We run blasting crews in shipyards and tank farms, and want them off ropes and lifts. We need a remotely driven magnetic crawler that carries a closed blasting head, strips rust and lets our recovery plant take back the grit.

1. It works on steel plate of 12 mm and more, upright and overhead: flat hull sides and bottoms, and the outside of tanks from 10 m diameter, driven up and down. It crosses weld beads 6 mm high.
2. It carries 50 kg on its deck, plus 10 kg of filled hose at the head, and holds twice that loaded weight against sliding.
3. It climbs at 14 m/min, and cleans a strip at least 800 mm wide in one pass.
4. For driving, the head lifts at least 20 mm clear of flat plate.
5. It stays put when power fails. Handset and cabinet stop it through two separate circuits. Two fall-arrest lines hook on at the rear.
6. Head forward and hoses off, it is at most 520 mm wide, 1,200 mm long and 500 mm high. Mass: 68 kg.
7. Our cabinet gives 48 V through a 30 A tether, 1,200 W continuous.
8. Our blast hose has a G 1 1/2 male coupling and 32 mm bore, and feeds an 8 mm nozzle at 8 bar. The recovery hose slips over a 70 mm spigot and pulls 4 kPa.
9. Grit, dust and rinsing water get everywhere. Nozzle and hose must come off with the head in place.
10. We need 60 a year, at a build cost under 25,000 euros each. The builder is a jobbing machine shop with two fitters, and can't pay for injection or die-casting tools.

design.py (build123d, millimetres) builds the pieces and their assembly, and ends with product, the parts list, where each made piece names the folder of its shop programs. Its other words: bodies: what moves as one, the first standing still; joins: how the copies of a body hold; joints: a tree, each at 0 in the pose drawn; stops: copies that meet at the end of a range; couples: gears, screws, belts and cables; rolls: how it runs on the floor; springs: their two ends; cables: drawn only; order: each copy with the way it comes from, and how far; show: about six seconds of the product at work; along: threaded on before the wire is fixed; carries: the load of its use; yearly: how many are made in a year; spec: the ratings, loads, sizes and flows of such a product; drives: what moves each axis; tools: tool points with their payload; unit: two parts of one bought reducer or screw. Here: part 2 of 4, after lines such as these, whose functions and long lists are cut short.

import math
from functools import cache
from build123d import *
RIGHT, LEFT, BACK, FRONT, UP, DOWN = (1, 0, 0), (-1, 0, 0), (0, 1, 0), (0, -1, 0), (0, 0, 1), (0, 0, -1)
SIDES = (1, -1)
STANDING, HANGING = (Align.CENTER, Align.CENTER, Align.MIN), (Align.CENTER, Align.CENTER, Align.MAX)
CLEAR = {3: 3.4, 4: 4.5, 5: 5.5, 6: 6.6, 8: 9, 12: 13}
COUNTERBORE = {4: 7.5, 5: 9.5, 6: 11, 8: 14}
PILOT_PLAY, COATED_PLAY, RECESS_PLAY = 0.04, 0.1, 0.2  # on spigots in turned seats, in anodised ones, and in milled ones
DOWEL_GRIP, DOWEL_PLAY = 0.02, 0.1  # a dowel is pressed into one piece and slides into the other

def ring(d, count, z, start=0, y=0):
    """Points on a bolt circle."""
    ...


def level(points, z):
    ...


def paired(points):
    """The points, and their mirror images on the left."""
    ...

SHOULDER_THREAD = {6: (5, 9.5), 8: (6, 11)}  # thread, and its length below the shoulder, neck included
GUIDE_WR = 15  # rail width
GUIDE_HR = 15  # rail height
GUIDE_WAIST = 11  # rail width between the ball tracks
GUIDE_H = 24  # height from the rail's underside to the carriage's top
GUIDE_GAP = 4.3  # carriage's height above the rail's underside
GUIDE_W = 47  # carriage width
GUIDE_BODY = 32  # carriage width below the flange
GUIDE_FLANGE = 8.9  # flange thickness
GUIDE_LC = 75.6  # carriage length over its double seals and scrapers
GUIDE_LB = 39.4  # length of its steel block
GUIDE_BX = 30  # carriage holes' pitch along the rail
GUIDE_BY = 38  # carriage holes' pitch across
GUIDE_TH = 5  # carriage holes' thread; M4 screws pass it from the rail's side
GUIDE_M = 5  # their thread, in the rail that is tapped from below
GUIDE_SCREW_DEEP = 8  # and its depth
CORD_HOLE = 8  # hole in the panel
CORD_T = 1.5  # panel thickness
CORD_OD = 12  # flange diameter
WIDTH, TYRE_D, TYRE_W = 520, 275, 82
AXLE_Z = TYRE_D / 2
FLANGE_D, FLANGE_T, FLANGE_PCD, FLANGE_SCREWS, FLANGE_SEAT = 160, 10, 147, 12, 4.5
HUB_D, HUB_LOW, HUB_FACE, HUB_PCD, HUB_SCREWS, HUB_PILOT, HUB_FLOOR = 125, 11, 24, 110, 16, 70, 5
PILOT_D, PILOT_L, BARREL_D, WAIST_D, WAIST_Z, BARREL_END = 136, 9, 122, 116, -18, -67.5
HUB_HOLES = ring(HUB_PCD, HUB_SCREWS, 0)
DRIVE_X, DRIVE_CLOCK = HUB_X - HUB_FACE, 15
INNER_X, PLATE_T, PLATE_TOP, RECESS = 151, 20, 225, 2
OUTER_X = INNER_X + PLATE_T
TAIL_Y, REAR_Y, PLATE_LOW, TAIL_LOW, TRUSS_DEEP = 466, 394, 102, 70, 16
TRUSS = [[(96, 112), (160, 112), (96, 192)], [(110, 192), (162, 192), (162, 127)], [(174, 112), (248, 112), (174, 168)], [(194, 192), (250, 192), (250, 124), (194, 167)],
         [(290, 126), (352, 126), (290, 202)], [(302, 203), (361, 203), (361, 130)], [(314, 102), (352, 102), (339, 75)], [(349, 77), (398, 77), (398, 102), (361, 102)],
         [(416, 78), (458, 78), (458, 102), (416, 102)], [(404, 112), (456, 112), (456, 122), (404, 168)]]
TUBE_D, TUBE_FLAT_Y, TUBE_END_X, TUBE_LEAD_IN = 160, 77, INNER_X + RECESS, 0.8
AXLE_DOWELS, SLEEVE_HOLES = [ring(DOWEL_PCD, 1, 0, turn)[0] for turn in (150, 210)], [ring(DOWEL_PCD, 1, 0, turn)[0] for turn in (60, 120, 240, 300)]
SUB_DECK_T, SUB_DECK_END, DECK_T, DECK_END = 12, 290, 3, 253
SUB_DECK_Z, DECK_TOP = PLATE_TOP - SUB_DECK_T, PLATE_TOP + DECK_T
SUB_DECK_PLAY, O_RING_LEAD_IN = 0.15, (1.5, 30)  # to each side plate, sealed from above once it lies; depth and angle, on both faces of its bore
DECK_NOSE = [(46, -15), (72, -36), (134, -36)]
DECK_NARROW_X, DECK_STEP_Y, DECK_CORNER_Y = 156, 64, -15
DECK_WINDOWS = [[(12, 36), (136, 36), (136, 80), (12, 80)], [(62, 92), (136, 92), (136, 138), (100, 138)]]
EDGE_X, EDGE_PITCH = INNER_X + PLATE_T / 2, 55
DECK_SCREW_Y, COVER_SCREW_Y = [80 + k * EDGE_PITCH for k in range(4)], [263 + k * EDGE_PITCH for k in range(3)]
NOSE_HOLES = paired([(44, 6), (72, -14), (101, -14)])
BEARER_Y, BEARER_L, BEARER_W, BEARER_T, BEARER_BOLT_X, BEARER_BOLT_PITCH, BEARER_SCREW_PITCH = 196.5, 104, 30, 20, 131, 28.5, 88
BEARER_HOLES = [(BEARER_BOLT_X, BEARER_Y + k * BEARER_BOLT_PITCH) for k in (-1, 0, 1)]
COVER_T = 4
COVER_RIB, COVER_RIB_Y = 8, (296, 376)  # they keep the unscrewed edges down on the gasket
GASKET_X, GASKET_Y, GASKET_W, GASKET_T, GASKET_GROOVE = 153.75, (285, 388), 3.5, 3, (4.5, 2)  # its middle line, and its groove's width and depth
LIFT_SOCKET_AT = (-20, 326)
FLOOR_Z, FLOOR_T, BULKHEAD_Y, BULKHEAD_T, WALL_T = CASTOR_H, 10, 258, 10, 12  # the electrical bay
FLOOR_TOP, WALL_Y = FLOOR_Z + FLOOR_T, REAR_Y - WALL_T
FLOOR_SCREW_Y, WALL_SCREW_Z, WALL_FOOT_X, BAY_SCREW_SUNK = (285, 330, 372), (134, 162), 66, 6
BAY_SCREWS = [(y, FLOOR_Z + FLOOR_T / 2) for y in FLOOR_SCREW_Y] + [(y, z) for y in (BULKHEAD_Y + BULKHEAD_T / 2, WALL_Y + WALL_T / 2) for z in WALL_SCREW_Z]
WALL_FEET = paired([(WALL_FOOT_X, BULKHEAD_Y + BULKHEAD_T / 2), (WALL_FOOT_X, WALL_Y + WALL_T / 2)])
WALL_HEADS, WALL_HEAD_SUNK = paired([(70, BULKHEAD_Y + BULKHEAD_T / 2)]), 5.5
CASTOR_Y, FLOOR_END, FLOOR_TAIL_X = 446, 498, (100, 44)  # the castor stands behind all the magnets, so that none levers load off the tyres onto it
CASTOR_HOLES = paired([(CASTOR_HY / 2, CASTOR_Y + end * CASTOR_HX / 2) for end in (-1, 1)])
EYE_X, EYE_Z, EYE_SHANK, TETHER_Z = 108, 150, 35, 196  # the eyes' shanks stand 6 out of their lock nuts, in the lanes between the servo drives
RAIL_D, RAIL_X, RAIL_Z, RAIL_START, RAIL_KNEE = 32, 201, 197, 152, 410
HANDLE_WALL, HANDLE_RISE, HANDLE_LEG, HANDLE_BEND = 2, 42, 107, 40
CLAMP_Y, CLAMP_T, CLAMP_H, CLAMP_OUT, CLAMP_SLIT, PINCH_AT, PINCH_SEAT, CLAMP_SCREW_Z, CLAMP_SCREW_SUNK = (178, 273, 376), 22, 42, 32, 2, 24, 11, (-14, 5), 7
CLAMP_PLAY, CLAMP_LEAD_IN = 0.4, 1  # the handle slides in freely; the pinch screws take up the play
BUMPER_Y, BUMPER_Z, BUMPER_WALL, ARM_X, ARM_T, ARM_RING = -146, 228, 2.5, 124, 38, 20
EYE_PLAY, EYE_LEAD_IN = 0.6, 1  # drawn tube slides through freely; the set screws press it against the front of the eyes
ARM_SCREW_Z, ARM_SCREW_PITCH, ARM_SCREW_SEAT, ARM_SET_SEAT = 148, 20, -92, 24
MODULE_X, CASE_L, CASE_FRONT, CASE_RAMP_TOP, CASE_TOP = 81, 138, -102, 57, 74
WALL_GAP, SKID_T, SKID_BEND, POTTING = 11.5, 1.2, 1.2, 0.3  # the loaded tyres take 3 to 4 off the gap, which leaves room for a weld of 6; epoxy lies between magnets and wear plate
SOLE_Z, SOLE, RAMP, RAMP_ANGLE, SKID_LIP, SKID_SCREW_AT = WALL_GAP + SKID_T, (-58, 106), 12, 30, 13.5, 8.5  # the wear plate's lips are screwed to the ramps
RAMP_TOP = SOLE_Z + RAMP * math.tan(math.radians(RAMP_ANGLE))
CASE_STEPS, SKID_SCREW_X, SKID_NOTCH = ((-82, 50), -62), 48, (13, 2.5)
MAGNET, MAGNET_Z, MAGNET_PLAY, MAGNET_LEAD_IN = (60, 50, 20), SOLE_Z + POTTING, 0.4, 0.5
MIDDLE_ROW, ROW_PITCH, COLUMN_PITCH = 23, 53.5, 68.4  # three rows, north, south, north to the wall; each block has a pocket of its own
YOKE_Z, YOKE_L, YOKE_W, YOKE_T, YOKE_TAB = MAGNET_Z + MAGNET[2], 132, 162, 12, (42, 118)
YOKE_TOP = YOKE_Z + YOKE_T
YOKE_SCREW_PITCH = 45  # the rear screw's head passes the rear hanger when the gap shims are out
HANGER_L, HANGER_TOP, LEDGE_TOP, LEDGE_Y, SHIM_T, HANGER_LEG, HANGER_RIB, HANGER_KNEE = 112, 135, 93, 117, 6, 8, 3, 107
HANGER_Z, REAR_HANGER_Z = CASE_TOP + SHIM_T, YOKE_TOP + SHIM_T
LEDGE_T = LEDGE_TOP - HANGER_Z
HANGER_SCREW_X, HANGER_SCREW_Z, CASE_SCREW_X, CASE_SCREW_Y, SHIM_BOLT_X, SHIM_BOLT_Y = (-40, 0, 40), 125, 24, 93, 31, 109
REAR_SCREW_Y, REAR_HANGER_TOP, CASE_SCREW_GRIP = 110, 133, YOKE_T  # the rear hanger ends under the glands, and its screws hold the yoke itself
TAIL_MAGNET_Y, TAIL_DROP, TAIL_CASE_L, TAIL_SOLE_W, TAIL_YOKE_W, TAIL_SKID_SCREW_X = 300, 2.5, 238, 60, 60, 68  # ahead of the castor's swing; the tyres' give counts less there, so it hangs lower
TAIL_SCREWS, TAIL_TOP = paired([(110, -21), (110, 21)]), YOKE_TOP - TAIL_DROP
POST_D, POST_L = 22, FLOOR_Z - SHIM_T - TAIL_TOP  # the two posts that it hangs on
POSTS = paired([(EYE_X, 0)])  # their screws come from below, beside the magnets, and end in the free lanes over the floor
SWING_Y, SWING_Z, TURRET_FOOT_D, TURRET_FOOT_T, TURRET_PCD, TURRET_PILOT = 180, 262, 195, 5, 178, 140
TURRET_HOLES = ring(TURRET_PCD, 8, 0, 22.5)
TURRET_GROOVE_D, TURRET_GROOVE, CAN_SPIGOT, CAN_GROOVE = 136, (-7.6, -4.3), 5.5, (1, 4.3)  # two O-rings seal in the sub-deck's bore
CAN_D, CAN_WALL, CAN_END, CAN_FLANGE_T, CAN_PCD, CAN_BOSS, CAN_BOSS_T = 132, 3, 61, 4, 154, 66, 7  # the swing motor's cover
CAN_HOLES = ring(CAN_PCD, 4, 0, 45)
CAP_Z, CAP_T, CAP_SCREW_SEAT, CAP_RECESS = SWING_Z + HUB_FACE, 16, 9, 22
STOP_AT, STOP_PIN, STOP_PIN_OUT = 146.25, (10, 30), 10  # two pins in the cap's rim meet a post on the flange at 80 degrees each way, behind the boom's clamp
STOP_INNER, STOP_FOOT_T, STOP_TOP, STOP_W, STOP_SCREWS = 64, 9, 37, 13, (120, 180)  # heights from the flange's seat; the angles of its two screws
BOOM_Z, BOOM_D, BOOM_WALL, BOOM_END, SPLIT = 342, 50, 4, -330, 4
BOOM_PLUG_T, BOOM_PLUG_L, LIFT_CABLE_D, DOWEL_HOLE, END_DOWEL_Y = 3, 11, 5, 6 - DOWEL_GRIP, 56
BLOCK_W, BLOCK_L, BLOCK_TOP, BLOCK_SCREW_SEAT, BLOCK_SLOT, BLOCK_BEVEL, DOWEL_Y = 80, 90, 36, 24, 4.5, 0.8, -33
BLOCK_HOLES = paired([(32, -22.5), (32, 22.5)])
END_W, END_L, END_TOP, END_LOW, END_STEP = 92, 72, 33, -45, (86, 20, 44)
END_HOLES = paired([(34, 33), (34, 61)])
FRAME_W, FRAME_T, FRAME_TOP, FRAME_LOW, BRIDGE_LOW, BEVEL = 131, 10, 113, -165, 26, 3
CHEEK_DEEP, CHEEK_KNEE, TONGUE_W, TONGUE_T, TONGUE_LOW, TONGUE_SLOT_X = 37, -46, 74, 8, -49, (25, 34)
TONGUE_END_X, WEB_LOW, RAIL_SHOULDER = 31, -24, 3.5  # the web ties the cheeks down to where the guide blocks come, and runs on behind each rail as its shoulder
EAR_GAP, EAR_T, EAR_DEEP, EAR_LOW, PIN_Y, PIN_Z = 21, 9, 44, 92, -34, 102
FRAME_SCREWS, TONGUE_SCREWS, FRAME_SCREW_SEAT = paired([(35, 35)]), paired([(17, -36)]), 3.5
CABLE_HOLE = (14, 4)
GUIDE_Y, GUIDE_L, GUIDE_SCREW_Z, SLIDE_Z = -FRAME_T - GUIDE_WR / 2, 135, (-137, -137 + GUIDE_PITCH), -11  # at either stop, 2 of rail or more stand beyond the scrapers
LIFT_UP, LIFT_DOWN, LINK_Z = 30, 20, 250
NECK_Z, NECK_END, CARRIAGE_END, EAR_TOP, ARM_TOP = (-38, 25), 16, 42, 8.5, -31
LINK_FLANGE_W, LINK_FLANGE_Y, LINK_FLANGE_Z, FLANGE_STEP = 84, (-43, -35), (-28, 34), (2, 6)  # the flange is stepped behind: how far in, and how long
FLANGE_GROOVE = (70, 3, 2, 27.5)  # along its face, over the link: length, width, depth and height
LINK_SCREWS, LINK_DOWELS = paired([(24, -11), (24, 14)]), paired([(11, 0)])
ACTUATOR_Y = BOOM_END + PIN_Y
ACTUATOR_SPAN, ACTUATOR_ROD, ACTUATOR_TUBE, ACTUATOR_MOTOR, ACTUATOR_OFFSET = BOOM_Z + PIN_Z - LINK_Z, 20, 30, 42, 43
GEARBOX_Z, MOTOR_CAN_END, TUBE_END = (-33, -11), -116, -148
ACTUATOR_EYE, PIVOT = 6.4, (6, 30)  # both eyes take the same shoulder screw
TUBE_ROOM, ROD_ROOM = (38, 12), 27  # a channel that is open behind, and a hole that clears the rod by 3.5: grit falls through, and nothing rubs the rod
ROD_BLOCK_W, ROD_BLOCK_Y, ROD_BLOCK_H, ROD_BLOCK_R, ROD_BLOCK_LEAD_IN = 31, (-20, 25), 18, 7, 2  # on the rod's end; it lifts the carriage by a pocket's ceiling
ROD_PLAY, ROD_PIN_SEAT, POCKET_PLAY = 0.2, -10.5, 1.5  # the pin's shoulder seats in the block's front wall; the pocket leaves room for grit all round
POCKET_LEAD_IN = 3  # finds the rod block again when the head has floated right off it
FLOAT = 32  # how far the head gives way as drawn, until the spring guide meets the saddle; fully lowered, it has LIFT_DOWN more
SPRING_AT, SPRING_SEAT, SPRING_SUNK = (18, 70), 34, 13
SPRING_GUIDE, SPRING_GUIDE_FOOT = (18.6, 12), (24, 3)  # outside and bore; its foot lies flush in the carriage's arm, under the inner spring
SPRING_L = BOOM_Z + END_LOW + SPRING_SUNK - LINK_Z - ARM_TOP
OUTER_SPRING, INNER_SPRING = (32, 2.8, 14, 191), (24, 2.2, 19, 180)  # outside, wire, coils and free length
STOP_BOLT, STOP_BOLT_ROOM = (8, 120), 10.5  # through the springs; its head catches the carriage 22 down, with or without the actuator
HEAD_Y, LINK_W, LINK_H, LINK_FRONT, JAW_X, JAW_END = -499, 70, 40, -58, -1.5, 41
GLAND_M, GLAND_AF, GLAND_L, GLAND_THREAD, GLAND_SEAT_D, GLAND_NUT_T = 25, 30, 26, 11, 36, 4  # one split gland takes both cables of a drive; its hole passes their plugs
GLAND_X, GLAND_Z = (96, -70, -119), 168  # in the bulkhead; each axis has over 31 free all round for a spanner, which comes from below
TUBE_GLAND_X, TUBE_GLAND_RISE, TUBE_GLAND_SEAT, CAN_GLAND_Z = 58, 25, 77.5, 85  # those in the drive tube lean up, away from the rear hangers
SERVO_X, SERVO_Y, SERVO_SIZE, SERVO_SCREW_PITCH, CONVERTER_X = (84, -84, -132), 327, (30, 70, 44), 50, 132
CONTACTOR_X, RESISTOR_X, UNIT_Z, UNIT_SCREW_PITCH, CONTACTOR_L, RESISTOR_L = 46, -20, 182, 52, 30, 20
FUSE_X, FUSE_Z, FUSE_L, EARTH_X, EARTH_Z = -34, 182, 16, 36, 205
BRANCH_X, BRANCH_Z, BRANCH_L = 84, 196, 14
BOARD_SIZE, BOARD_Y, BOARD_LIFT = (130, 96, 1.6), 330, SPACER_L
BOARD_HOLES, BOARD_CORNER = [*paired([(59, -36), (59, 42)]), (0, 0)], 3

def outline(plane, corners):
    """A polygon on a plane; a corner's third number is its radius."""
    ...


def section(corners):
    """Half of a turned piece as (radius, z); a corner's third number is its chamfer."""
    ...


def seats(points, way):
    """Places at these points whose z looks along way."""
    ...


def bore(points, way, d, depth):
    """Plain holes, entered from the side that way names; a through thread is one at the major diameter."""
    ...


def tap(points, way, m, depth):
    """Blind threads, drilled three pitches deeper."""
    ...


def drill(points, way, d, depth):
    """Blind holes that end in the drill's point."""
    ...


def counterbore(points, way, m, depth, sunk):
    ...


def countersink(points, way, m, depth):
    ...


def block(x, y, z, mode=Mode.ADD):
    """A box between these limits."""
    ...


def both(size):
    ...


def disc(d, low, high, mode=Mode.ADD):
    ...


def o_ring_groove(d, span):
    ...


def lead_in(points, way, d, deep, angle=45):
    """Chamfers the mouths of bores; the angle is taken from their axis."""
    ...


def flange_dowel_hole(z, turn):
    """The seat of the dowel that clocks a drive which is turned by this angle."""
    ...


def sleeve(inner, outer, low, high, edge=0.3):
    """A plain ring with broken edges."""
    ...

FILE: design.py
@cache
def side_plate():
    """The right one; its origin lies on the inner face, on the wall under the axle."""
    nose = PLATE_TOP - AXLE_Z
    with BuildPart() as plate:
        with BuildSketch(Plane.YZ) as shape:
            Polygon((0, PLATE_LOW), (305, PLATE_LOW), (335, TAIL_LOW), (TAIL_Y, TAIL_LOW), (TAIL_Y, 125), (REAR_Y, 190), (REAR_Y, PLATE_TOP), (0, PLATE_TOP), align=None)
            with Locations((0, AXLE_Z)):
                Circle(nose)
            fillet(shape.vertices().filter_by(lambda v: v.X > 1 and v.Y < 200 and (v.Y < AXLE_Z or v.X > nose)), 11)
        extrude(amount=PLATE_T)
        bore([(PLATE_T, 0, AXLE_Z)], RIGHT, PILOT_D, PLATE_T)
        bore([(PLATE_T, 0, AXLE_Z)], RIGHT, TUBE_D, RECESS)
        bore([(0, 0, AXLE_Z)], LEFT, TUBE_D + RECESS_PLAY, RECESS)
        for holes, d in ((ring(FLANGE_PCD, FLANGE_SCREWS, 0, DRIVE_CLOCK), CLEAR[5]), (SLEEVE_HOLES, CLEAR[4]), (AXLE_DOWELS, DOWEL_HOLE)):
            bore([(PLATE_T, y, AXLE_Z + z) for y, z, _ in holes], RIGHT, d, PLATE_T)
        for corners in TRUSS:
            extrude(outline(Plane.YZ.offset(PLATE_T), [(y, z, 4.5) for y, z in corners]), -TRUSS_DEEP, mode=Mode.SUBTRACT)
        counterbore([(PLATE_T, y, z) for y, z in BAY_SCREWS], RIGHT, 5, PLATE_T, BAY_SCREW_SUNK)
        counterbore([(0, y, RAIL_Z + z) for y in CLAMP_Y for z in CLAMP_SCREW_Z], LEFT, 6, PLATE_T, CLAMP_SCREW_SUNK)
        tap([(PLATE_T / 2, y, PLATE_TOP) for y in DECK_SCREW_Y + COVER_SCREW_Y], UP, 6, 11)
    return plate.part


def make_right_side_plate():
    with BuildPart() as plate:
        add(side_plate())
        bore([(0, BEARER_Y + y, SUB_DECK_Z - BEARER_T / 2) for y in both(BEARER_SCREW_PITCH)], LEFT, 6, PLATE_T)
    return plate.part


def make_left_side_plate():
    with BuildPart() as plate:
        add(mirror(side_plate(), Plane.YZ, mode=Mode.PRIVATE))
    return plate.part


def deck_corners(right):
    """A symmetric outline from its right half."""
    return right + [(-c[0], *c[1:]) for c in right[::-1]]


@cache
def make_sub_deck():
    """Carries the turret, under the orange deck."""
    edge = INNER_X - SUB_DECK_PLAY
    with BuildPart() as deck:
        extrude(outline(Plane.XY, deck_corners([(*DECK_NOSE[0], 9), *DECK_NOSE[1:], (edge, DECK_CORNER_Y - 5), (edge, SUB_DECK_END)])), SUB_DECK_T)
        for corners in DECK_WINDOWS:
            for side in SIDES:
                extrude(outline(Plane.XY, [(side * x, y, 9) for x, y in corners]), SUB_DECK_T, mode=Mode.SUBTRACT)
        bore([(0, SWING_Y, SUB_DECK_T)], UP, TURRET_PILOT, SUB_DECK_T)
        for z, way in ((SUB_DECK_T, UP), (0, DOWN)):
            lead_in([(0, SWING_Y, z)], way, TURRET_PILOT, *O_RING_LEAD_IN)
        bore([(x, SWING_Y + y, SUB_DECK_T) for x, y, _ in TURRET_HOLES], UP, 6, SUB_DECK_T)
        bore([(x, SWING_Y + y, SUB_DECK_T) for x, y, _ in CAN_HOLES], UP, 4, SUB_DECK_T)
        bore(level(NOSE_HOLES, SUB_DECK_T), UP, CLEAR[6], SUB_DECK_T)
        bore(level(BEARER_HOLES, SUB_DECK_T), UP, CLEAR[8], SUB_DECK_T)
        counterbore(level(WALL_HEADS, SUB_DECK_T), UP, 5, SUB_DECK_T, WALL_HEAD_SUNK)
    return deck.part


@cache
def make_deck():
    with BuildPart() as deck:
        extrude(outline(Plane.XY, deck_corners([*DECK_NOSE, (DECK_NARROW_X, DECK_CORNER_Y), (DECK_NARROW_X, DECK_STEP_Y), (OUTER_X, DECK_STEP_Y, 2), (OUTER_X, DECK_END, 2)])), DECK_T)
        with Locations((0, SWING_Y)):
            disc(TURRET_FOOT_D, 0, DECK_T)  # runs on under the turret's foot
        bore([(0, SWING_Y, DECK_T)], UP, TURRET_PILOT + 3, DECK_T)
        bore([(x, SWING_Y + y, DECK_T) for x, y, _ in TURRET_HOLES] + level(NOSE_HOLES + paired([(EDGE_X, y) for y in DECK_SCREW_Y]), DECK_T), UP, CLEAR[6], DECK_T)
        bore(level(BEARER_HOLES, DECK_T), UP, CLEAR[8], DECK_T)
    return deck.part


def gasket_line(width):
    """A band along the gasket's middle line."""
    with BuildSketch() as band:
        with Locations((0, sum(GASKET_Y) / 2)):
            for out, mode in ((width, Mode.ADD), (-width, Mode.SUBTRACT)):
                RectangleRounded(2 * GASKET_X + out, GASKET_Y[1] - GASKET_Y[0] + out, 6 + out / 2, mode=mode)
    return band.sketch


@cache
def make_rear_cover():
    """It is screwed down metal to metal; the groove's depth sets the gasket's squeeze."""
    with BuildPart() as cover:
        extrude(outline(Plane.XY, deck_corners([(OUTER_X, DECK_END + 0.5, 2), (OUTER_X, REAR_Y, 2)])), COVER_T)
        for y in COVER_RIB_Y:
            block(both(2 * INNER_X - 4), (y - COVER_RIB / 2, y + COVER_RIB / 2), (-COVER_RIB, 0))
        extrude(gasket_line(GASKET_GROOVE[0]), GASKET_GROOVE[1], mode=Mode.SUBTRACT)
        bore([(0, SWING_Y, COVER_T)], UP, TURRET_FOOT_D + 1, COVER_T)
        bore(paired([(EDGE_X, y, COVER_T) for y in COVER_SCREW_Y]), UP, CLEAR[6], COVER_T)
        bore([(*LIFT_SOCKET_AT, COVER_T)], UP, 16.3, COVER_T)
    return cover.part


@cache
def make_cover_gasket():
    """Closed-cell EPDM foam, self-adhesive on one side"""
    with BuildPart() as gasket:
        extrude(gasket_line(GASKET_W), GASKET_T)
    return gasket.part


@cache
def make_deck_bearer():
    """Takes the three bolts that anchor the hoses; its origin lies on the side plate, at the middle of the top face"""
    with BuildPart() as bearer:
        block((-BEARER_W, 0), both(BEARER_L), (-BEARER_T, 0))
        bore([(BEARER_BOLT_X - INNER_X, k * BEARER_BOLT_PITCH, 0) for k in (-1, 0, 1)], UP, 8, BEARER_T)
        bore([(0, y, -BEARER_T / 2) for y in both(BEARER_SCREW_PITCH)], RIGHT, CLEAR[6], BEARER_W)
    return bearer.part


SERVO_FEET = [(x, SERVO_Y + y) for x in (*SERVO_X, CONVERTER_X) for y in both(SERVO_SCREW_PITCH)]


@cache
def make_floor():
    """Closes the bay, cools the servo drives and carries castor and rear magnet"""
    with BuildPart() as floor:
        extrude(outline(Plane.XY, deck_corners([(INNER_X, BULKHEAD_Y), (INNER_X, REAR_Y), (FLOOR_TAIL_X[0], REAR_Y, 12), (FLOOR_TAIL_X[1], FLOOR_END, 12)])), FLOOR_T)
        bore(level(CASTOR_HOLES, FLOOR_T), UP, 8, FLOOR_T)
        bore(level(WALL_FEET, FLOOR_T), UP, CLEAR[5], FLOOR_T)
        bore(level(SERVO_FEET, FLOOR_T), UP, CLEAR[4], FLOOR_T)
        tap([(x, BOARD_Y + y, FLOOR_T) for x, y in BOARD_HOLES], UP, 3, 7)
        bore([(x, TAIL_MAGNET_Y + y, FLOOR_T) for x, y in POSTS], UP, 8, FLOOR_T)
        for side in SIDES:
            tap([(side * INNER_X, y, FLOOR_T / 2) for y in FLOOR_SCREW_Y], (side, 0, 0), 5, 13)
    return floor.part


def bay_wall(thickness, top):
    """A wall that stands on the floor between the side plates; y = 0 is its front."""
    block((-INNER_X, INNER_X), (0, thickness), (0, top - FLOOR_TOP))
    tap(paired([(WALL_FOOT_X, thickness / 2, 0)]), DOWN, 5, 12)
    for side in SIDES:
        tap([(side * INNER_X, thickness / 2, z - FLOOR_TOP) for z in WALL_SCREW_Z], (side, 0, 0), 5, 13)


UNIT_SCREWS = [(unit + x, UNIT_Z) for unit in (CONTACTOR_X, RESISTOR_X) for x in both(UNIT_SCREW_PITCH)]
FUSE_SCREWS = [(FUSE_X, FUSE_Z + z) for z in both(UNIT_SCREW_PITCH)] + [(BRANCH_X + x, BRANCH_Z) for x in both(UNIT_SCREW_PITCH)]


@cache
def make_bulkhead():
    with BuildPart() as wall:
        bay_wall(BULKHEAD_T, SUB_DECK_Z)
        tap([(x, y - BULKHEAD_Y, SUB_DECK_Z - FLOOR_TOP) for x, y in WALL_HEADS], UP, 5, 12)
        bore([(x, 0, GLAND_Z - FLOOR_TOP) for x in GLAND_X], FRONT, GLAND_M, BULKHEAD_T)  # M25 x 1.5 glands
        tap([(x, BULKHEAD_T, z - FLOOR_TOP) for x, z in UNIT_SCREWS], BACK, 4, 6.2)
    return wall.part


@cache
def make_rear_wall():
    with BuildPart() as wall:
        bay_wall(WALL_T, PLATE_TOP)
        bore([(0, 0, TETHER_Z - FLOOR_TOP)], FRONT, 25, WALL_T)  # M25 x 1.5 tether socket
        bore(paired([(EYE_X, 0, EYE_Z - FLOOR_TOP)]), FRONT, CLEAR[12], WALL_T)  # swivel eyes for the fall arresters, with nuts inside
        tap([(x, 0, z - FLOOR_TOP) for x, z in FUSE_SCREWS], FRONT, 4, 7)
        tap([(EARTH_X, 0, EARTH_Z - FLOOR_TOP)], FRONT, 5, 7.5)  # left bare; the earth wire bleeds off the charge that blasting builds up
    return wall.part


@cache
def make_rail_clamp():
    """Its origin lies on the handle's axis."""
    foot, half = OUTER_X - RAIL_X, CLAMP_H / 2
    with BuildPart() as clamp:
        extrude(outline(Plane.XZ, [(foot, -half), (CLAMP_OUT, -half, 9), (CLAMP_OUT, half, 9), (foot, half)]), CLAMP_T / 2, both=True)
        bore([(0, -CLAMP_T / 2, 0)], FRONT, RAIL_D + CLAMP_PLAY, CLAMP_T)
        for way in (FRONT, BACK):
            lead_in([(0, way[1] * CLAMP_T / 2, 0)], way, RAIL_D + CLAMP_PLAY, CLAMP_LEAD_IN)
        counterbore([(PINCH_AT, 0, half)], UP, 6, half, half - PINCH_SEAT)
        bore([(PINCH_AT, 0, 0)], UP, 6, half)
        block((0, CLAMP_OUT), both(CLAMP_T), both(CLAMP_SLIT), Mode.SUBTRACT)
        tap([(foot, 0, CLAMP_SCREW_Z[0])], LEFT, 6, 13.5)
        bore([(foot, 0, CLAMP_SCREW_Z[1])], LEFT, 6, -foot)
    return clamp.part


def handle_corners():
    """The handle's centre line, from the right end; y = 0 and z = 0 lie there."""
    knee, rise = RAIL_KNEE - RAIL_START, math.radians(HANDLE_RISE)
    right = [(RAIL_X, 0, 0), (RAIL_X, knee, 0), (RAIL_X, knee + HANDLE_LEG * math.cos(rise), HANDLE_LEG * math.sin(rise))]
    return right + [(-x, y, z) for x, y, z in right[::-1]]


@cache
def make_handle():
    """Its legs are set parallel in a jig that has the clamps' spacing."""
    corners = [Vector(c) for c in handle_corners()]
    with BuildPart() as handle:
        with BuildLine() as path:
            start = corners[0]
            for before, corner, after in zip(corners, corners[1:], corners[2:]):
                come, go = (corner - before).normalized(), (after - corner).normalized()
                short = HANDLE_BEND * math.tan(math.radians(come.get_angle(go)) / 2)
                Line(start, corner - come * short)
                start = corner + go * short
                TangentArc(corner - come * short, start, tangent=come)
            Line(start, corners[-1])
        with BuildSketch(Plane(corners[0], z_dir=BACK)):
            Circle(RAIL_D / 2)
            Circle(RAIL_D / 2 - HANDLE_WALL, mode=Mode.SUBTRACT)
        sweep(path=path.wire())
    return handle.part


@cache
def make_bumper():
    with BuildPart() as bumper:
        with BuildSketch(Plane.YZ):
            Circle(RAIL_D / 2)
            Circle(RAIL_D / 2 - BUMPER_WALL, mode=Mode.SUBTRACT)
        extrude(amount=WIDTH / 2, both=True)
    return bumper.part


@cache
def make_bumper_arm():
    """Its origin lies on the bumper's axis."""
    foot, axle, screw_z = -TUBE_FLAT_Y - BUMPER_Y, (-BUMPER_Y, AXLE_Z - BUMPER_Z), ARM_SCREW_Z - BUMPER_Z
    with BuildPart() as arm:
        with BuildSketch(Plane.YZ):
            Polygon((-ARM_RING, 0), (-ARM_RING, -14), (14, -62), (48, -90), (90, -90), (84, -50), (78, -44), (ARM_RING * math.sqrt(0.5), ARM_RING * math.sqrt(0.5)), align=None)
            Circle(ARM_RING)
            with Locations(axle):
                Circle(TUBE_D / 2 + 0.3, mode=Mode.SUBTRACT)
            Polygon((50, -90), (foot, -90), (foot, -66), (50, -66), align=None)
            Circle((RAIL_D + EYE_PLAY) / 2, mode=Mode.SUBTRACT)
        extrude(amount=ARM_T / 2, both=True)
        for way in (RIGHT, LEFT):
            lead_in([(way[0] * ARM_T / 2, 0, 0)], way, RAIL_D + EYE_PLAY, EYE_LEAD_IN)
        counterbore([(x, 0, screw_z) for x in both(ARM_SCREW_PITCH)], FRONT, 6, foot, ARM_SCREW_SEAT - BUMPER_Y)
        bore([(0, 50, 0)], BACK, COUNTERBORE[4], 50 - ARM_SET_SEAT)
        bore([(0, ARM_SET_SEAT, 0)], BACK, 5, ARM_SET_SEAT)
    return arm.part


# ---------------------------------------------------------------- Magnets

def hanger(foot, head, screw_y):
    """Its origin lies on the drive tube's flat, at the middle of the ledge's underside, which is foot above the wall; its top is head above it."""
    ledge, top, knee, leg = TUBE_FLAT_Y - LEDGE_Y, head - foot, HANGER_KNEE - foot, -HANGER_LEG
    extrude(outline(Plane.YZ, [(0, 0), (0, top), (leg, top), (leg, knee), (leg - HANGER_RIB, knee - HANGER_RIB), (leg - HANGER_RIB, LEDGE_T), (ledge, LEDGE_T), (ledge, 0)]), HANGER_L / 2, both=True)
    countersink([(x, leg, HANGER_SCREW_Z - foot) for x in HANGER_SCREW_X], FRONT, 6, HANGER_LEG)
    bore(paired([(CASE_SCREW_X, TUBE_FLAT_Y - screw_y, 0)]), DOWN, 6, LEDGE_T)


@cache
def make_hanger():
    with BuildPart() as angle:
        hanger(HANGER_Z, HANGER_TOP, CASE_SCREW_Y)
        bore(paired([(SHIM_BOLT_X, TUBE_FLAT_Y - SHIM_BOLT_Y, 0)]), DOWN, CLEAR[5], LEDGE_T)
    return angle.part


@cache
def make_rear_hanger():
    """Reaches down to the yoke's rear end"""
    with BuildPart() as angle:
        hanger(REAR_HANGER_Z, REAR_HANGER_TOP, REAR_SCREW_Y)
    return angle.part


@cache
def make_gap_shim():
    """Sets the magnets' gap, and comes out for curved walls; its origin lies between the case's screws"""
    with BuildPart() as shim:
        extrude(outline(Plane.XY, deck_corners([(42, CASE_SCREW_Y - LEDGE_Y + 1, 3), (42, 8, 3)])), SHIM_T)
        bore(paired([(CASE_SCREW_X, 0, SHIM_T)]), UP, CLEAR[6], SHIM_T)
        bore(paired([(SHIM_BOLT_X, CASE_SCREW_Y - SHIM_BOLT_Y, SHIM_T)]), UP, CLEAR[5], SHIM_T)
    return shim.part


MAGNET_ROWS = [MIDDLE_ROW + k * ROW_PITCH for k in (-1, 0, 1)]
MAGNETS, TAIL_MAGNETS = [(x, y) for x in both(COLUMN_PITCH) for y in MAGNET_ROWS], [(k * COLUMN_PITCH, 0) for k in (-1, 0, 1)]
YOKE_SCREWS = [(0, MIDDLE_ROW + k * YOKE_SCREW_PITCH) for k in (-1, 0, 1)]
CASE_SCREWS = paired([(CASE_SCREW_X, -CASE_SCREW_Y, CASE_TOP - CASE_SCREW_GRIP), (CASE_SCREW_X, REAR_SCREW_Y, YOKE_TOP - CASE_SCREW_GRIP)])
TAIL_SOLE, NOSE_Y = both(TAIL_SOLE_W), SOLE[0] - RAMP
NOSE_TOP = CASE_RAMP_TOP + CASE_FRONT - NOSE_Y


def on_ramp(sole, end, along, out=0):
    """(y, z) on the front (-1) or rear (1) ramp of a sole, so far along it and so far out from it."""
    rise = math.radians(RAMP_ANGLE)
    return sole[end > 0] + end * (along * math.cos(rise) + out * math.sin(rise)), SOLE_Z + along * math.sin(rise) - out * math.cos(rise)


def ramp_way(end):
    """The way that a ramp faces."""
    return 0, end * math.sin(math.radians(RAMP_ANGLE)), -math.cos(math.radians(RAMP_ANGLE))


def skid_screws(sole, x, end, out=0):
    return paired([(x, *on_ramp(sole, end, SKID_SCREW_AT, out))])


def sole_corners(sole):
    """The underside of a case, from front to rear."""
    return [(sole[0] - RAMP, RAMP_TOP), (sole[0], SOLE_Z), (sole[1], SOLE_Z), (sole[1] + RAMP, RAMP_TOP)]


def magnet_pockets(case, middles):
    """Through pockets, with a lead-in at the sole and corners that are relieved for the square blocks."""
    long, wide = (size + MAGNET_PLAY for size in MAGNET[:2])
    with BuildSketch(Plane.XY.offset(SOLE_Z)) as pockets:
        with Locations(*middles):
            Rectangle(long, wide)
            with GridLocations(long - 2.6, wide - 5.6, 2, 2):
                Circle(3.2)
    extrude(pockets.sketch, YOKE_Z - SOLE_Z, mode=Mode.SUBTRACT)
    chamfer([edge for mouth in case.faces().sort_by(Axis.Z)[0].inner_wires() for edge in mouth.edges()], MAGNET_LEAD_IN)


@cache
def make_magnet_case():
    """Its origin lies on the wall under the axle. The yoke is screwed on first; then each block is let down its pocket from the sole, on a brass jack screw, and potted."""
    (step_y, step_z), yoke_y = CASE_STEPS
    top = [(SOLE[1] + RAMP, YOKE_Z), (yoke_y, YOKE_Z), (yoke_y, step_z), (step_y, step_z), (step_y, CASE_TOP), (CASE_FRONT, CASE_TOP), (CASE_FRONT, CASE_RAMP_TOP), (NOSE_Y, NOSE_TOP)]
    with BuildPart() as case:
        extrude(outline(Plane.YZ, sole_corners(SOLE) + top), CASE_L / 2, both=True)
        magnet_pockets(case, MAGNETS)
        tap(level(YOKE_SCREWS, YOKE_Z), UP, 4, 10)
        for x, y, seat in CASE_SCREWS:
            counterbore([(x, y, SOLE_Z)], DOWN, 6, seat + CASE_SCREW_GRIP - SOLE_Z, seat - SOLE_Z)
        for end in SIDES:
            tap(skid_screws(SOLE, SKID_SCREW_X, end), ramp_way(end), 4, 8)
    return case.part


def skid(sole, length, screw_x):
    """A stainless sheet under a sole, with a lip bent up each ramp."""
    mitre = SKID_T * math.tan(math.radians(RAMP_ANGLE / 2))
    inside = [on_ramp(sole, -1, SKID_LIP), (sole[0], SOLE_Z, SKID_BEND), (sole[1], SOLE_Z, SKID_BEND), on_ramp(sole, 1, SKID_LIP)]
    outside = [on_ramp(sole, 1, SKID_LIP, SKID_T), (sole[1] + mitre, WALL_GAP, SKID_BEND + SKID_T), (sole[0] - mitre, WALL_GAP, SKID_BEND + SKID_T), on_ramp(sole, -1, SKID_LIP, SKID_T)]
    extrude(outline(Plane.YZ, inside + outside), length / 2, both=True)
    for end in SIDES:
        bore(skid_screws(sole, screw_x, end, SKID_T), ramp_way(end), CLEAR[4], SKID_T)


@cache
def make_wear_plate():
    """Armours the magnets and shuts their pockets; its notches pass the rear screws"""
    wide, root = SKID_NOTCH
    with BuildPart() as plate:
        skid(SOLE, CASE_L, SKID_SCREW_X)
        for x in both(2 * CASE_SCREW_X):
            block((x - wide / 2, x + wide / 2), (SOLE[1] - root, SOLE[1] + 2 * RAMP), (0, YOKE_Z), Mode.SUBTRACT)
    return plate.part


@cache
def make_rear_wear_plate():
    with BuildPart() as plate:
        skid(TAIL_SOLE, TAIL_CASE_L, TAIL_SKID_SCREW_X)
        bore(level(POSTS, SOLE_Z), UP, COUNTERBORE[8], SKID_T)
    return plate.part

@cache
def make_yoke():
    """Closes the magnets' circuit; its origin lies under the axle. Over each block is a thread for the jack screw"""
    (front, rear), (tab_x, tab_y) = (MIDDLE_ROW + y for y in both(YOKE_W)), YOKE_TAB
    with BuildPart() as yoke:
        extrude(outline(Plane.XY, deck_corners([(YOKE_L / 2, front, 2), (YOKE_L / 2, rear, 2), (tab_x, rear, 3), (tab_x, tab_y, 3)])), YOKE_T)
        bore(level(YOKE_SCREWS, YOKE_T), UP, CLEAR[4], YOKE_T)
        bore(level(MAGNETS, YOKE_T), UP, 6, YOKE_T)
        bore(paired([(CASE_SCREW_X, REAR_SCREW_Y, YOKE_T)]), UP, CLEAR[6], YOKE_T)
    return yoke.part


@cache
def make_rear_magnet_case():
    """Keeps the castor on the wall; it is built like the main ones"""
    with BuildPart() as case:
        extrude(outline(Plane.YZ, sole_corners(TAIL_SOLE) + [(y, YOKE_Z) for y in both(TAIL_SOLE_W + 2 * RAMP)[::-1]]), TAIL_CASE_L / 2, both=True)
        magnet_pockets(case, TAIL_MAGNETS)
        bore(level(POSTS, YOKE_Z), UP, COUNTERBORE[8], YOKE_Z)  # the post screws' heads bear on the yoke itself
        tap(level(TAIL_SCREWS, YOKE_Z), UP, 5, 10)
        for end in SIDES:
            tap(skid_screws(TAIL_SOLE, TAIL_SKID_SCREW_X, end), ramp_way(end), 4, 8)
    return case.part


@cache
def make_rear_yoke():
    with BuildPart() as yoke:
        extrude(outline(Plane.XY, deck_corners([(TAIL_CASE_L / 2, y, 6) for y in both(TAIL_YOKE_W)])), YOKE_T)
        bore(level(TAIL_SCREWS, YOKE_T), UP, CLEAR[5], YOKE_T)
        bore(level(TAIL_MAGNETS, YOKE_T), UP, 6, YOKE_T)
        bore(level(POSTS, YOKE_T), UP, CLEAR[8], YOKE_T)
    return yoke.part


@cache
def make_magnet_post():
    """A screw through it clamps it between the floor and the rear yoke"""
    with BuildPart() as post:
        revolve(section([(CLEAR[8] / 2, 0), (POST_D / 2, 0, 0.3), (POST_D / 2, POST_L, 0.3), (CLEAR[8] / 2, POST_L)]), Axis.Z)
    return post.part


@cache
def make_post_shim():
    """Comes out for curved walls, with the gap shims"""
    with BuildPart() as shim:
        disc(POST_D, 0, SHIM_T)
        disc(CLEAR[8], 0, SHIM_T, Mode.SUBTRACT)
    return shim.part


@cache
def make_magnet():
    with BuildPart() as magnet:
        Box(*MAGNET, align=STANDING)
        chamfer(magnet.edges(), 0.5)
    return magnet.part


# ---------------------------------------------------------------- Turret and boom

@cache
def make_turret_base():
    """z = 0 stands on the deck."""
    top, pilot = SWING_Z - DECK_TOP, (TURRET_PILOT - RECESS_PLAY) / 2
    with BuildPart() as base:
        revolve(section([(FLANGE_D / 2, top, 0.5), (FLANGE_D / 2, TURRET_FOOT_T), (TURRET_FOOT_D / 2, TURRET_FOOT_T, 0.8), (TURRET_FOOT_D / 2, 0, 0.3), (pilot, 0), (pilot, -9, 0.8),
                         (64, -9, 0.5), (64, 2), (PILOT_D / 2, 6), (PILOT_D / 2, top, 1)]), Axis.Z)
        o_ring_groove(TURRET_GROOVE_D, TURRET_GROOVE)
        bore(level(TURRET_HOLES, TURRET_FOOT_T), UP, CLEAR[6], TURRET_FOOT_T)
        tap(ring(FLANGE_PCD, FLANGE_SCREWS, top), UP, 5, 13)
        flange_dowel_hole(top, 180)
    return base.part


@cache
def make_swing_stop():
    """Lies on the swing drive's flange, under two of its screws; x runs from the axis through the post"""
    first, last = (turn - STOP_AT for turn in STOP_SCREWS)
    middle, wide = (STOP_INNER + FLANGE_D / 2) / 2, FLANGE_D / 2 - STOP_INNER
    with BuildPart() as stop:
        with BuildSketch(Plane.XY.offset(FLANGE_T)):
            SlotArc(CenterArc((0, 0), middle, first, last - first, mode=Mode.PRIVATE), wide)
        extrude(amount=STOP_FOOT_T)
        block((STOP_INNER + 0.5, FLANGE_D / 2 - 0.5), both(STOP_W), (FLANGE_T, STOP_TOP))
        bore([ring(FLANGE_PCD, 1, FLANGE_T, turn)[0] for turn in (first, last)], DOWN, CLEAR[5], STOP_FOOT_T)
    return stop.part


CAN_GLAND = (-CAN_BOSS, 0, CAN_GLAND_Z - SUB_DECK_Z)


@cache
def make_swing_cover():
    """z = 0 seats under the sub-deck"""
    low, spigot = CAN_END - SUB_DECK_Z, TURRET_PILOT / 2 - 0.3
    with BuildPart() as cover:
        disc(CAN_D, low, 0)
        fillet(cover.edges().group_by(Axis.Z)[0], 5)
        disc(CAN_PCD - 4, -CAN_FLANGE_T, 0)
        with Locations(*CAN_HOLES):
            Cylinder(7, CAN_FLANGE_T, align=HANGING)
        revolve(section([(0, 0), (spigot, 0), (spigot, CAN_SPIGOT, 0.5), (0, CAN_SPIGOT)]), Axis.Z)
        o_ring_groove(TURRET_GROOVE_D, CAN_GROOVE)
        revolve(outline(Plane.XZ, [(0, CAN_SPIGOT), (0, low + CAN_WALL), (CAN_D / 2 - CAN_WALL, low + CAN_WALL, 2), (CAN_D / 2 - CAN_WALL, CAN_SPIGOT)]), Axis.Z, mode=Mode.SUBTRACT)
        bore(CAN_HOLES, UP, CLEAR[4], CAN_FLANGE_T)
        with Locations(*seats([CAN_GLAND], LEFT)):
            Cylinder(GLAND_SEAT_D / 2, CAN_BOSS_T, align=HANGING)
        bore([CAN_GLAND], LEFT, GLAND_M + 0.5, CAN_BOSS_T)
    return cover.part


STOP_PIN_WAYS = ring(2, 2, 0, STOP_AT + 90)
STOP_PIN_SEATS = ring(HUB_D, 2, CAP_T / 2, STOP_AT + 90)


@cache
def make_turret_cap():
    """z = 0 seats on the output hub; its saddle takes the boom."""
    axis, relief = BOOM_Z - CAP_Z, 32
    top = axis - SPLIT / 2
    quarter = [(BLOCK_W / 2, relief), (relief, relief, 5.5), (relief, BLOCK_L / 2)]
    with BuildPart() as cap:
        revolve(section([(0, CAP_T), (HUB_D / 2, CAP_T, 0.5), (HUB_D / 2, 0, 0.3), (0, 0)]), Axis.Z)
        extrude(outline(Plane.XY.offset(CAP_T), deck_corners([(x, -y, *r) for x, y, *r in quarter[::-1]] + quarter)), top - CAP_T)
        disc(HUB_PILOT, 0, CAP_RECESS, Mode.SUBTRACT)
        lead_in([(0, 0, 0)], DOWN, HUB_PILOT, 0.5)
        bore([(0, -BLOCK_L / 2, axis)], FRONT, BOOM_D, BLOCK_L)
        counterbore(level(HUB_HOLES, CAP_T), UP, 4, CAP_T, CAP_T - CAP_SCREW_SEAT)
        tap(level(BLOCK_HOLES, top), UP, 8, 17)
        for seat, way in zip(STOP_PIN_SEATS, STOP_PIN_WAYS):
            drill([seat], way, STOP_PIN[0] - DOWEL_GRIP, STOP_PIN[1] - STOP_PIN_OUT + 1)
    return cap.part


@cache
def make_boom_cap():
    """Its origin lies on the boom's axis."""
    with BuildPart() as cap:
        block(both(BLOCK_W), both(BLOCK_L), (SPLIT / 2, BLOCK_TOP))
        chamfer(cap.edges().filter_by(Axis.Z), 2)
        chamfer(cap.edges().group_by(Axis.Z)[-1], BLOCK_BEVEL)
        bore([(0, -BLOCK_L / 2, 0)], FRONT, BOOM_D, BLOCK_L)
        counterbore(level(BLOCK_HOLES, BLOCK_TOP), UP, 8, BLOCK_TOP, BLOCK_TOP - BLOCK_SCREW_SEAT)
        for x, y in BLOCK_HOLES:  # the counterbores open to the sides
            block((x, 2 * x), (y - BLOCK_SLOT / 2, y + BLOCK_SLOT / 2), (BLOCK_SCREW_SEAT, BLOCK_TOP), Mode.SUBTRACT)
        bore([(0, DOWEL_Y, BLOCK_TOP)], UP, DOWEL_HOLE, BLOCK_TOP)
    return cap.part


BOOM_L = SWING_Y + BLOCK_L / 2 - BOOM_END


@cache
def make_boom():
    """Its origin lies on the swing axis."""
    with BuildPart() as boom:
        with BuildSketch(Plane.XZ.offset(-BLOCK_L / 2)):
            Circle(BOOM_D / 2)
            Circle(BOOM_D / 2 - BOOM_WALL, mode=Mode.SUBTRACT)
        extrude(amount=BOOM_L)
        bore([(0, DOWEL_Y, BOOM_D / 2)], UP, 6 + DOWEL_PLAY, BOOM_D / 2)
        bore([(0, BOOM_END + END_DOWEL_Y - SWING_Y, -BOOM_D / 2)], DOWN, 6 + DOWEL_PLAY, BOOM_D / 2)
    return boom.part


@cache
def make_boom_plug():
    """Closes the boom's rear end round the lift cable"""
    shank, cord = BOOM_D / 2 - BOOM_WALL + 0.5, LIFT_CABLE_D / 2
    with BuildPart() as plug:
        revolve(section([(cord, BOOM_PLUG_T, 1), (BOOM_D / 2, BOOM_PLUG_T, 1), (BOOM_D / 2, 0), (shank, 0), (shank, -BOOM_PLUG_L, 1), (shank - 3, -BOOM_PLUG_L), (shank - 3, 0), (cord, 0)]), Axis.Z)
    return plug.part


@cache
def make_end_cap():
    """The upper half of the clamp at the boom's end, which is its origin."""
    with BuildPart() as cap:
        block(both(END_W), (0, END_L), (SPLIT / 2, END_TOP))
        block(both(END_STEP[0]), (0, END_STEP[1]), (END_TOP, END_STEP[2]))  # takes the bridge's screws
        bore([(0, 0, 0)], FRONT, BOOM_D, END_L)
        counterbore(level(END_HOLES, END_TOP), UP, 8, END_TOP, END_TOP - BLOCK_SCREW_SEAT)
        tap([(x, 0, z) for x, z in FRAME_SCREWS], FRONT, 6, 14)
    return cap.part


SPRING_MOUTH = (SPRING_AT[0], PIN_Y + SPRING_AT[1], END_LOW)


@cache
def make_end_saddle():
    with BuildPart() as saddle:
        block(both(END_W), (0, END_L), (END_LOW, -SPLIT / 2))
        bore([(0, 0, 0)], FRONT, BOOM_D, END_L)
        tap(level(END_HOLES, -SPLIT / 2), UP, 8, 17)
        tap([(x, 0, z) for x, z in TONGUE_SCREWS], FRONT, 6, 14)
        bore([(0, END_DOWEL_Y, END_LOW)], DOWN, DOWEL_HOLE, -END_LOW)  # keeps the lift square to the wall
        bore([SPRING_MOUTH], DOWN, SPRING_SEAT, SPRING_SUNK)
        bore([SPRING_MOUTH], DOWN, SHOULDER_THREAD[STOP_BOLT[0]][0], -END_LOW)
    return saddle.part


# ---------------------------------------------------------------- Lift

CHEEK_X = FRAME_W / 2 - FRAME_T
EAR_X = EAR_GAP / 2 + EAR_T
NECK_X = CHEEK_X - GUIDE_H


@cache
def make_lift_frame():
    """Bridge, two tapered cheeks and the actuator's ears, from one plate."""
    cheek = [(0, FRAME_TOP), (-FRAME_T, FRAME_TOP), (-CHEEK_DEEP, CHEEK_KNEE), (-CHEEK_DEEP, FRAME_LOW), (0, FRAME_LOW)]
    shoulder = CHEEK_X - RAIL_SHOULDER
    web = [(TONGUE_END_X, TONGUE_LOW, 3), (TONGUE_END_X, WEB_LOW, 5.5), (shoulder, WEB_LOW, 5.5), (shoulder, FRAME_LOW), (FRAME_W / 2, FRAME_LOW), (FRAME_W / 2, FRAME_TOP)]
    with BuildPart() as frame:
        extrude(outline(Plane.XZ, deck_corners(web)), FRAME_T)
        extrude(outline(Plane.XZ.offset(TONGUE_T), deck_corners([(TONGUE_W / 2, TONGUE_LOW), (TONGUE_W / 2, BRIDGE_LOW, 5.5)])), FRAME_T - TONGUE_T, mode=Mode.SUBTRACT)
        for side in SIDES:
            extrude(outline(Plane.YZ.offset(side * CHEEK_X), cheek), side * FRAME_T)
            extrude(outline(Plane.YZ.offset(side * EAR_GAP / 2), [(0, EAR_LOW), (0, FRAME_TOP), (BEVEL - EAR_DEEP, FRAME_TOP), (-EAR_DEEP, FRAME_TOP - BEVEL), (-EAR_DEEP, EAR_LOW + BEVEL), (BEVEL - EAR_DEEP, EAR_LOW)]), side * EAR_T)
            extrude(outline(Plane.XZ, [(side * (FRAME_W / 2 - BEVEL), FRAME_TOP), (side * FRAME_W / 2, FRAME_TOP), (side * FRAME_W / 2, FRAME_TOP - BEVEL)]), CHEEK_DEEP, mode=Mode.SUBTRACT)
            with BuildSketch(Plane.XZ):  # the clamp's split shows through the tongue
                with Locations((side * sum(TONGUE_SLOT_X) / 2, 0)):
                    SlotCenterToCenter(TONGUE_SLOT_X[1] - TONGUE_SLOT_X[0], SPLIT)
            extrude(amount=TONGUE_T, mode=Mode.SUBTRACT)
            countersink([(side * FRAME_W / 2, GUIDE_Y, z) for z in GUIDE_SCREW_Z], (side, 0, 0), GUIDE_M, FRAME_T)
        bore([(EAR_X, PIN_Y, PIN_Z)], RIGHT, PIVOT[0], EAR_T)
        bore([(-EAR_X, PIN_Y, PIN_Z)], LEFT, SHOULDER_THREAD[PIVOT[0]][0], EAR_T)
        counterbore([(x, -FRAME_T, z) for x, z in FRAME_SCREWS + TONGUE_SCREWS], FRONT, 6, FRAME_T, FRAME_T - FRAME_SCREW_SEAT)
        for d, depth in ((CORD_OD + 2, FRAME_T - CORD_T), (CORD_HOLE, FRAME_T)):  # the grommet's seat
            bore([(CABLE_HOLE[0], -FRAME_T, CABLE_HOLE[1])], FRONT, d, depth)
    return frame.part


GUIDE_Z = FRAME_LOW + GUIDE_L / 2
GUIDE_HOLES = [(y, z) for y in both(GUIDE_BY) for z in both(GUIDE_BX)]


def rail_section(play):
    """The rail's section, grown by the play; z is its height."""
    w, n, h = GUIDE_WR / 2 + play, GUIDE_WAIST / 2 + play, GUIDE_HR
    return outline(Plane.XZ, deck_corners([(w, -play), (w, h * 0.45), (n, h * 0.58), (n, h * 0.68), (w, h * 0.8), (w, h * 0.95 + play), (w - h * 0.05, h + play)]))


@cache
def make_guide_rail():
    """z = 0 seats on the cheek, y runs upward. It is tapped from below, so that its top has no holes that gather grit."""
    with BuildPart() as rail:
        extrude(rail_section(0), GUIDE_L / 2, both=True)
        bore([(0, z - GUIDE_Z, 0) for z in GUIDE_SCREW_Z], DOWN, GUIDE_M, GUIDE_SCREW_DEEP)
    return rail.part


@cache
def make_guide_block():
    """The ball carriage, in the rail's coordinates; its end caps have double seals and scrapers."""
    with BuildPart() as runner:
        block(both(GUIDE_BODY), both(GUIDE_LB), (GUIDE_GAP, GUIDE_H))
        block(both(GUIDE_W), both(GUIDE_LB), (GUIDE_H - GUIDE_FLANGE, GUIDE_H))
        chamfer(runner.edges().filter_by(Axis.Y).group_by(Axis.Z)[-1], 0.5)
        block(both(GUIDE_BODY - 1), both(GUIDE_LC), (GUIDE_GAP, GUIDE_H - 1))
        extrude(rail_section(0.15), GUIDE_LC / 2, both=True, mode=Mode.SUBTRACT)
        bore(level(GUIDE_HOLES, GUIDE_H), UP, GUIDE_TH, GUIDE_FLANGE)
        bore(level(GUIDE_HOLES, 0), DOWN, COUNTERBORE[4], GUIDE_H - GUIDE_FLANGE)
    return runner.part


CARRIAGE_HOLES = [(GUIDE_Y - PIN_Y + y, SLIDE_Z + z) for y, z in GUIDE_HOLES]


def rod_block_corners(play):
    """The rod block's outline, grown by the play."""
    return deck_corners([(ROD_BLOCK_W / 2 + play, y + end * play, ROD_BLOCK_R + play) for y, end in zip(ROD_BLOCK_Y, (-1, 1))])


@cache
def make_carriage():
    """Its origin is the middle of the rod's pin. It hangs on the rod block, and is free to rise off it."""
    (face, back), (low, top), (step, step_l), (spring_x, spring_y) = LINK_FLANGE_Y, LINK_FLANGE_Z, FLANGE_STEP, SPRING_AT
    (groove_l, groove_w, groove_deep, groove_z), (room, room_deep), (foot_d, foot_t) = FLANGE_GROOVE, TUBE_ROOM, SPRING_GUIDE_FOOT
    edge, reach = LINK_FLANGE_W / 2, SPRING_SEAT / 2
    arm = [(-NECK_X, NECK_END), (NECK_X, NECK_END), (NECK_X, CARRIAGE_END + 3, 12), (spring_x + reach, spring_y - reach, 12), (spring_x + reach, spring_y + reach, reach - 1),
           (spring_x - reach, spring_y + reach, reach - 1), (spring_x - reach, CARRIAGE_END, 8.5), (-NECK_X, CARRIAGE_END)]
    with BuildPart() as carriage:
        extrude(outline(Plane.XZ.offset(-back), deck_corners([(edge - BEVEL, low), (edge, low + BEVEL), (edge, top - BEVEL), (edge - BEVEL, top)])), back - face)
        with BuildSketch(Plane.XZ.offset(-face)):
            with Locations((0, groove_z)):
                SlotOverall(groove_l, groove_w)
        extrude(amount=-groove_deep, mode=Mode.SUBTRACT)
        block(both(LINK_FLANGE_W - 2 * step), (back, back + step_l), (low + step, top - step))
        block(both(2 * NECK_X), (back + step_l, NECK_END), NECK_Z)
        block(both(2 * NECK_X), (NECK_END, CARRIAGE_END), (NECK_Z[0], EAR_TOP))
        extrude(outline(Plane.XY.offset(NECK_Z[0]), arm), ARM_TOP - NECK_Z[0])  # seats the springs
        bore([(*SPRING_AT, ARM_TOP)], UP, foot_d, foot_t)
        bore([(*SPRING_AT, ARM_TOP)], UP, STOP_BOLT_ROOM, ARM_TOP - NECK_Z[0])
        extrude(outline(Plane.XY.offset(NECK_Z[1]), deck_corners([(room / 2, -room / 2, 8.5), (room / 2, NECK_END)])), -room_deep, mode=Mode.SUBTRACT)
        bore([(0, 0, NECK_Z[1])], UP, ROD_ROOM, NECK_Z[1])
        extrude(outline(Plane.XY.offset(NECK_Z[0]), rod_block_corners(POCKET_PLAY)), ROD_BLOCK_H / 2 - NECK_Z[0], mode=Mode.SUBTRACT)
        chamfer(carriage.faces().sort_by(Axis.Z)[0].inner_wires().sort_by(Axis.Y)[0].edges(), POCKET_LEAD_IN)
        bore([(0, CARRIAGE_END, 0)], BACK, COUNTERBORE[PIVOT[0]], CARRIAGE_END - NECK_END)  # the rod's pin is screwed in through it
        for side in SIDES:
            tap([(side * NECK_X, y, z) for y, z in CARRIAGE_HOLES], (side, 0, 0), 4, 8.5)
        bore([(x, NECK_END, z) for x, z in LINK_SCREWS], BACK, CLEAR[6], NECK_END - face)
        bore([(x, CARRIAGE_END, z) for x, z in LINK_SCREWS if z < EAR_TOP], BACK, COUNTERBORE[6], CARRIAGE_END - NECK_END)
        bore([(x, face, z) for x, z in LINK_DOWELS], FRONT, DOWEL_HOLE, 10)
    return carriage.part


@cache
def make_rod_block():
    """Its origin is the middle of the rod's pin, which is screwed into its front wall and locked"""
    (front, rear), (d, length), top = ROD_BLOCK_Y, PIVOT, ROD_BLOCK_H / 2
    with BuildPart() as lifter:
        extrude(outline(Plane.XY, rod_block_corners(0)), top, both=True)
        chamfer(lifter.edges().group_by(Axis.Z)[-1], ROD_BLOCK_LEAD_IN)
        bore([(0, 0, top)], UP, ACTUATOR_ROD + ROD_PLAY, ROD_BLOCK_H)
        bore([(0, rear, 0)], BACK, COUNTERBORE[d], rear - ROD_PIN_SEAT - length + 0.5)
        bore([(0, rear, 0)], BACK, d + DOWEL_PLAY, rear - ROD_PIN_SEAT)
        bore([(0, front, 0)], FRONT, SHOULDER_THREAD[d][0], -front)
    return lifter.part


@cache
def make_spring_guide():
    """Keeps the springs from buckling, and its end is the head's upper stop; z = 0 is the springs' seat"""
    (d, inside), (seat_d, foot_t) = SPRING_GUIDE, SPRING_GUIDE_FOOT
    foot_d = seat_d - RECESS_PLAY
    with BuildPart() as guide:
        revolve(section([(inside / 2, -foot_t), (foot_d / 2, -foot_t, 0.5), (foot_d / 2, 0), (d / 2, 0), (d / 2, SPRING_L - FLOAT, 1), (inside / 2, SPRING_L - FLOAT)]), Axis.Z)
    return guide.part


def coil_spring(outside, wire, *_):
    disc(outside, 0, SPRING_L)
    disc(outside - 2 * wire, 0, SPRING_L, Mode.SUBTRACT)


@cache
def make_float_spring():
    with BuildPart() as spring:
        coil_spring(*INNER_SPRING)
    return spring.part


@cache
def make_outer_float_spring():
    with BuildPart() as spring:
        coil_spring(*OUTER_SPRING)
    return spring.part


@cache
def make_actuator_body():
    """Hangs from its upper pin, the motor in front."""
    with BuildPart() as actuator:
        with BuildSketch(Plane.XY.offset(GEARBOX_Z[0])):
            with Locations((0, -ACTUATOR_OFFSET / 2)):
                SlotCenterToCenter(ACTUATOR_OFFSET, ACTUATOR_MOTOR + 2, rotation=90)
        extrude(amount=GEARBOX_Z[1] - GEARBOX_Z[0])
        fillet(actuator.edges().group_by(Axis.Z)[-1], 1.5)
        disc(ACTUATOR_ROD, GEARBOX_Z[1], 11)
        disc(ACTUATOR_TUBE, TUBE_END, GEARBOX_Z[0])
        disc(ACTUATOR_TUBE + 4, TUBE_END, TUBE_END + 8)  # cap with the wiper
        with Locations((0, -ACTUATOR_OFFSET)):
            disc(ACTUATOR_MOTOR, MOTOR_CAN_END, GEARBOX_Z[0])
        fillet(actuator.edges().filter_by_position(Axis.Z, MOTOR_CAN_END - 0.1, MOTOR_CAN_END + 0.1), 3)
        with Locations((0, -ACTUATOR_OFFSET, MOTOR_CAN_END + 9)):
            add(sleeve(ACTUATOR_MOTOR - 1.2, ACTUATOR_MOTOR + 1, 0, 1, 0.1), mode=Mode.SUBTRACT)  # seam of the can's end cap
        with Locations((0, 0, TUBE_END + 14)), PolarLocations(ACTUATOR_TUBE / 2, 4, 45):
            Cylinder(2.5, GEARBOX_Z[0] - TUBE_END - 14, align=STANDING)  # the tube's screw channels
        with Locations((0, 0, TUBE_END)), PolarLocations(ACTUATOR_TUBE / 2, 4, 45):
            Cylinder(6, 5, align=STANDING)  # the cap's lugs, and their bosses
            Cylinder(4.5, 14, align=STANDING)
        screw_at = (0, -ACTUATOR_OFFSET - 15, GEARBOX_Z[1])
        bore([screw_at], UP, 9, 3)
        with Locations(screw_at):
            disc(6, -3, -0.5)  # the gearbox's screw
        disc(ACTUATOR_ROD + 0.06, TUBE_END, GEARBOX_Z[0] - 2, Mode.SUBTRACT)
        bore([(ACTUATOR_ROD, 0, 0)], RIGHT, ACTUATOR_EYE, 2 * ACTUATOR_ROD)
    return actuator.part


@cache
def make_actuator_rod():
    with BuildPart() as rod:
        disc(ACTUATOR_ROD, -ACTUATOR_SPAN - 10, GEARBOX_Z[0] - 4 - LIFT_UP)
        chamfer(rod.edges().group_by(Axis.Z)[0], 1.5)
        bore([(0, ACTUATOR_ROD, -ACTUATOR_SPAN)], BACK, ACTUATOR_EYE, 2 * ACTUATOR_ROD)
    return rod.part


# ---------------------------------------------------------------- Head

LINK_END = ACTUATOR_Y + LINK_FLANGE_Y[0] - HEAD_Y
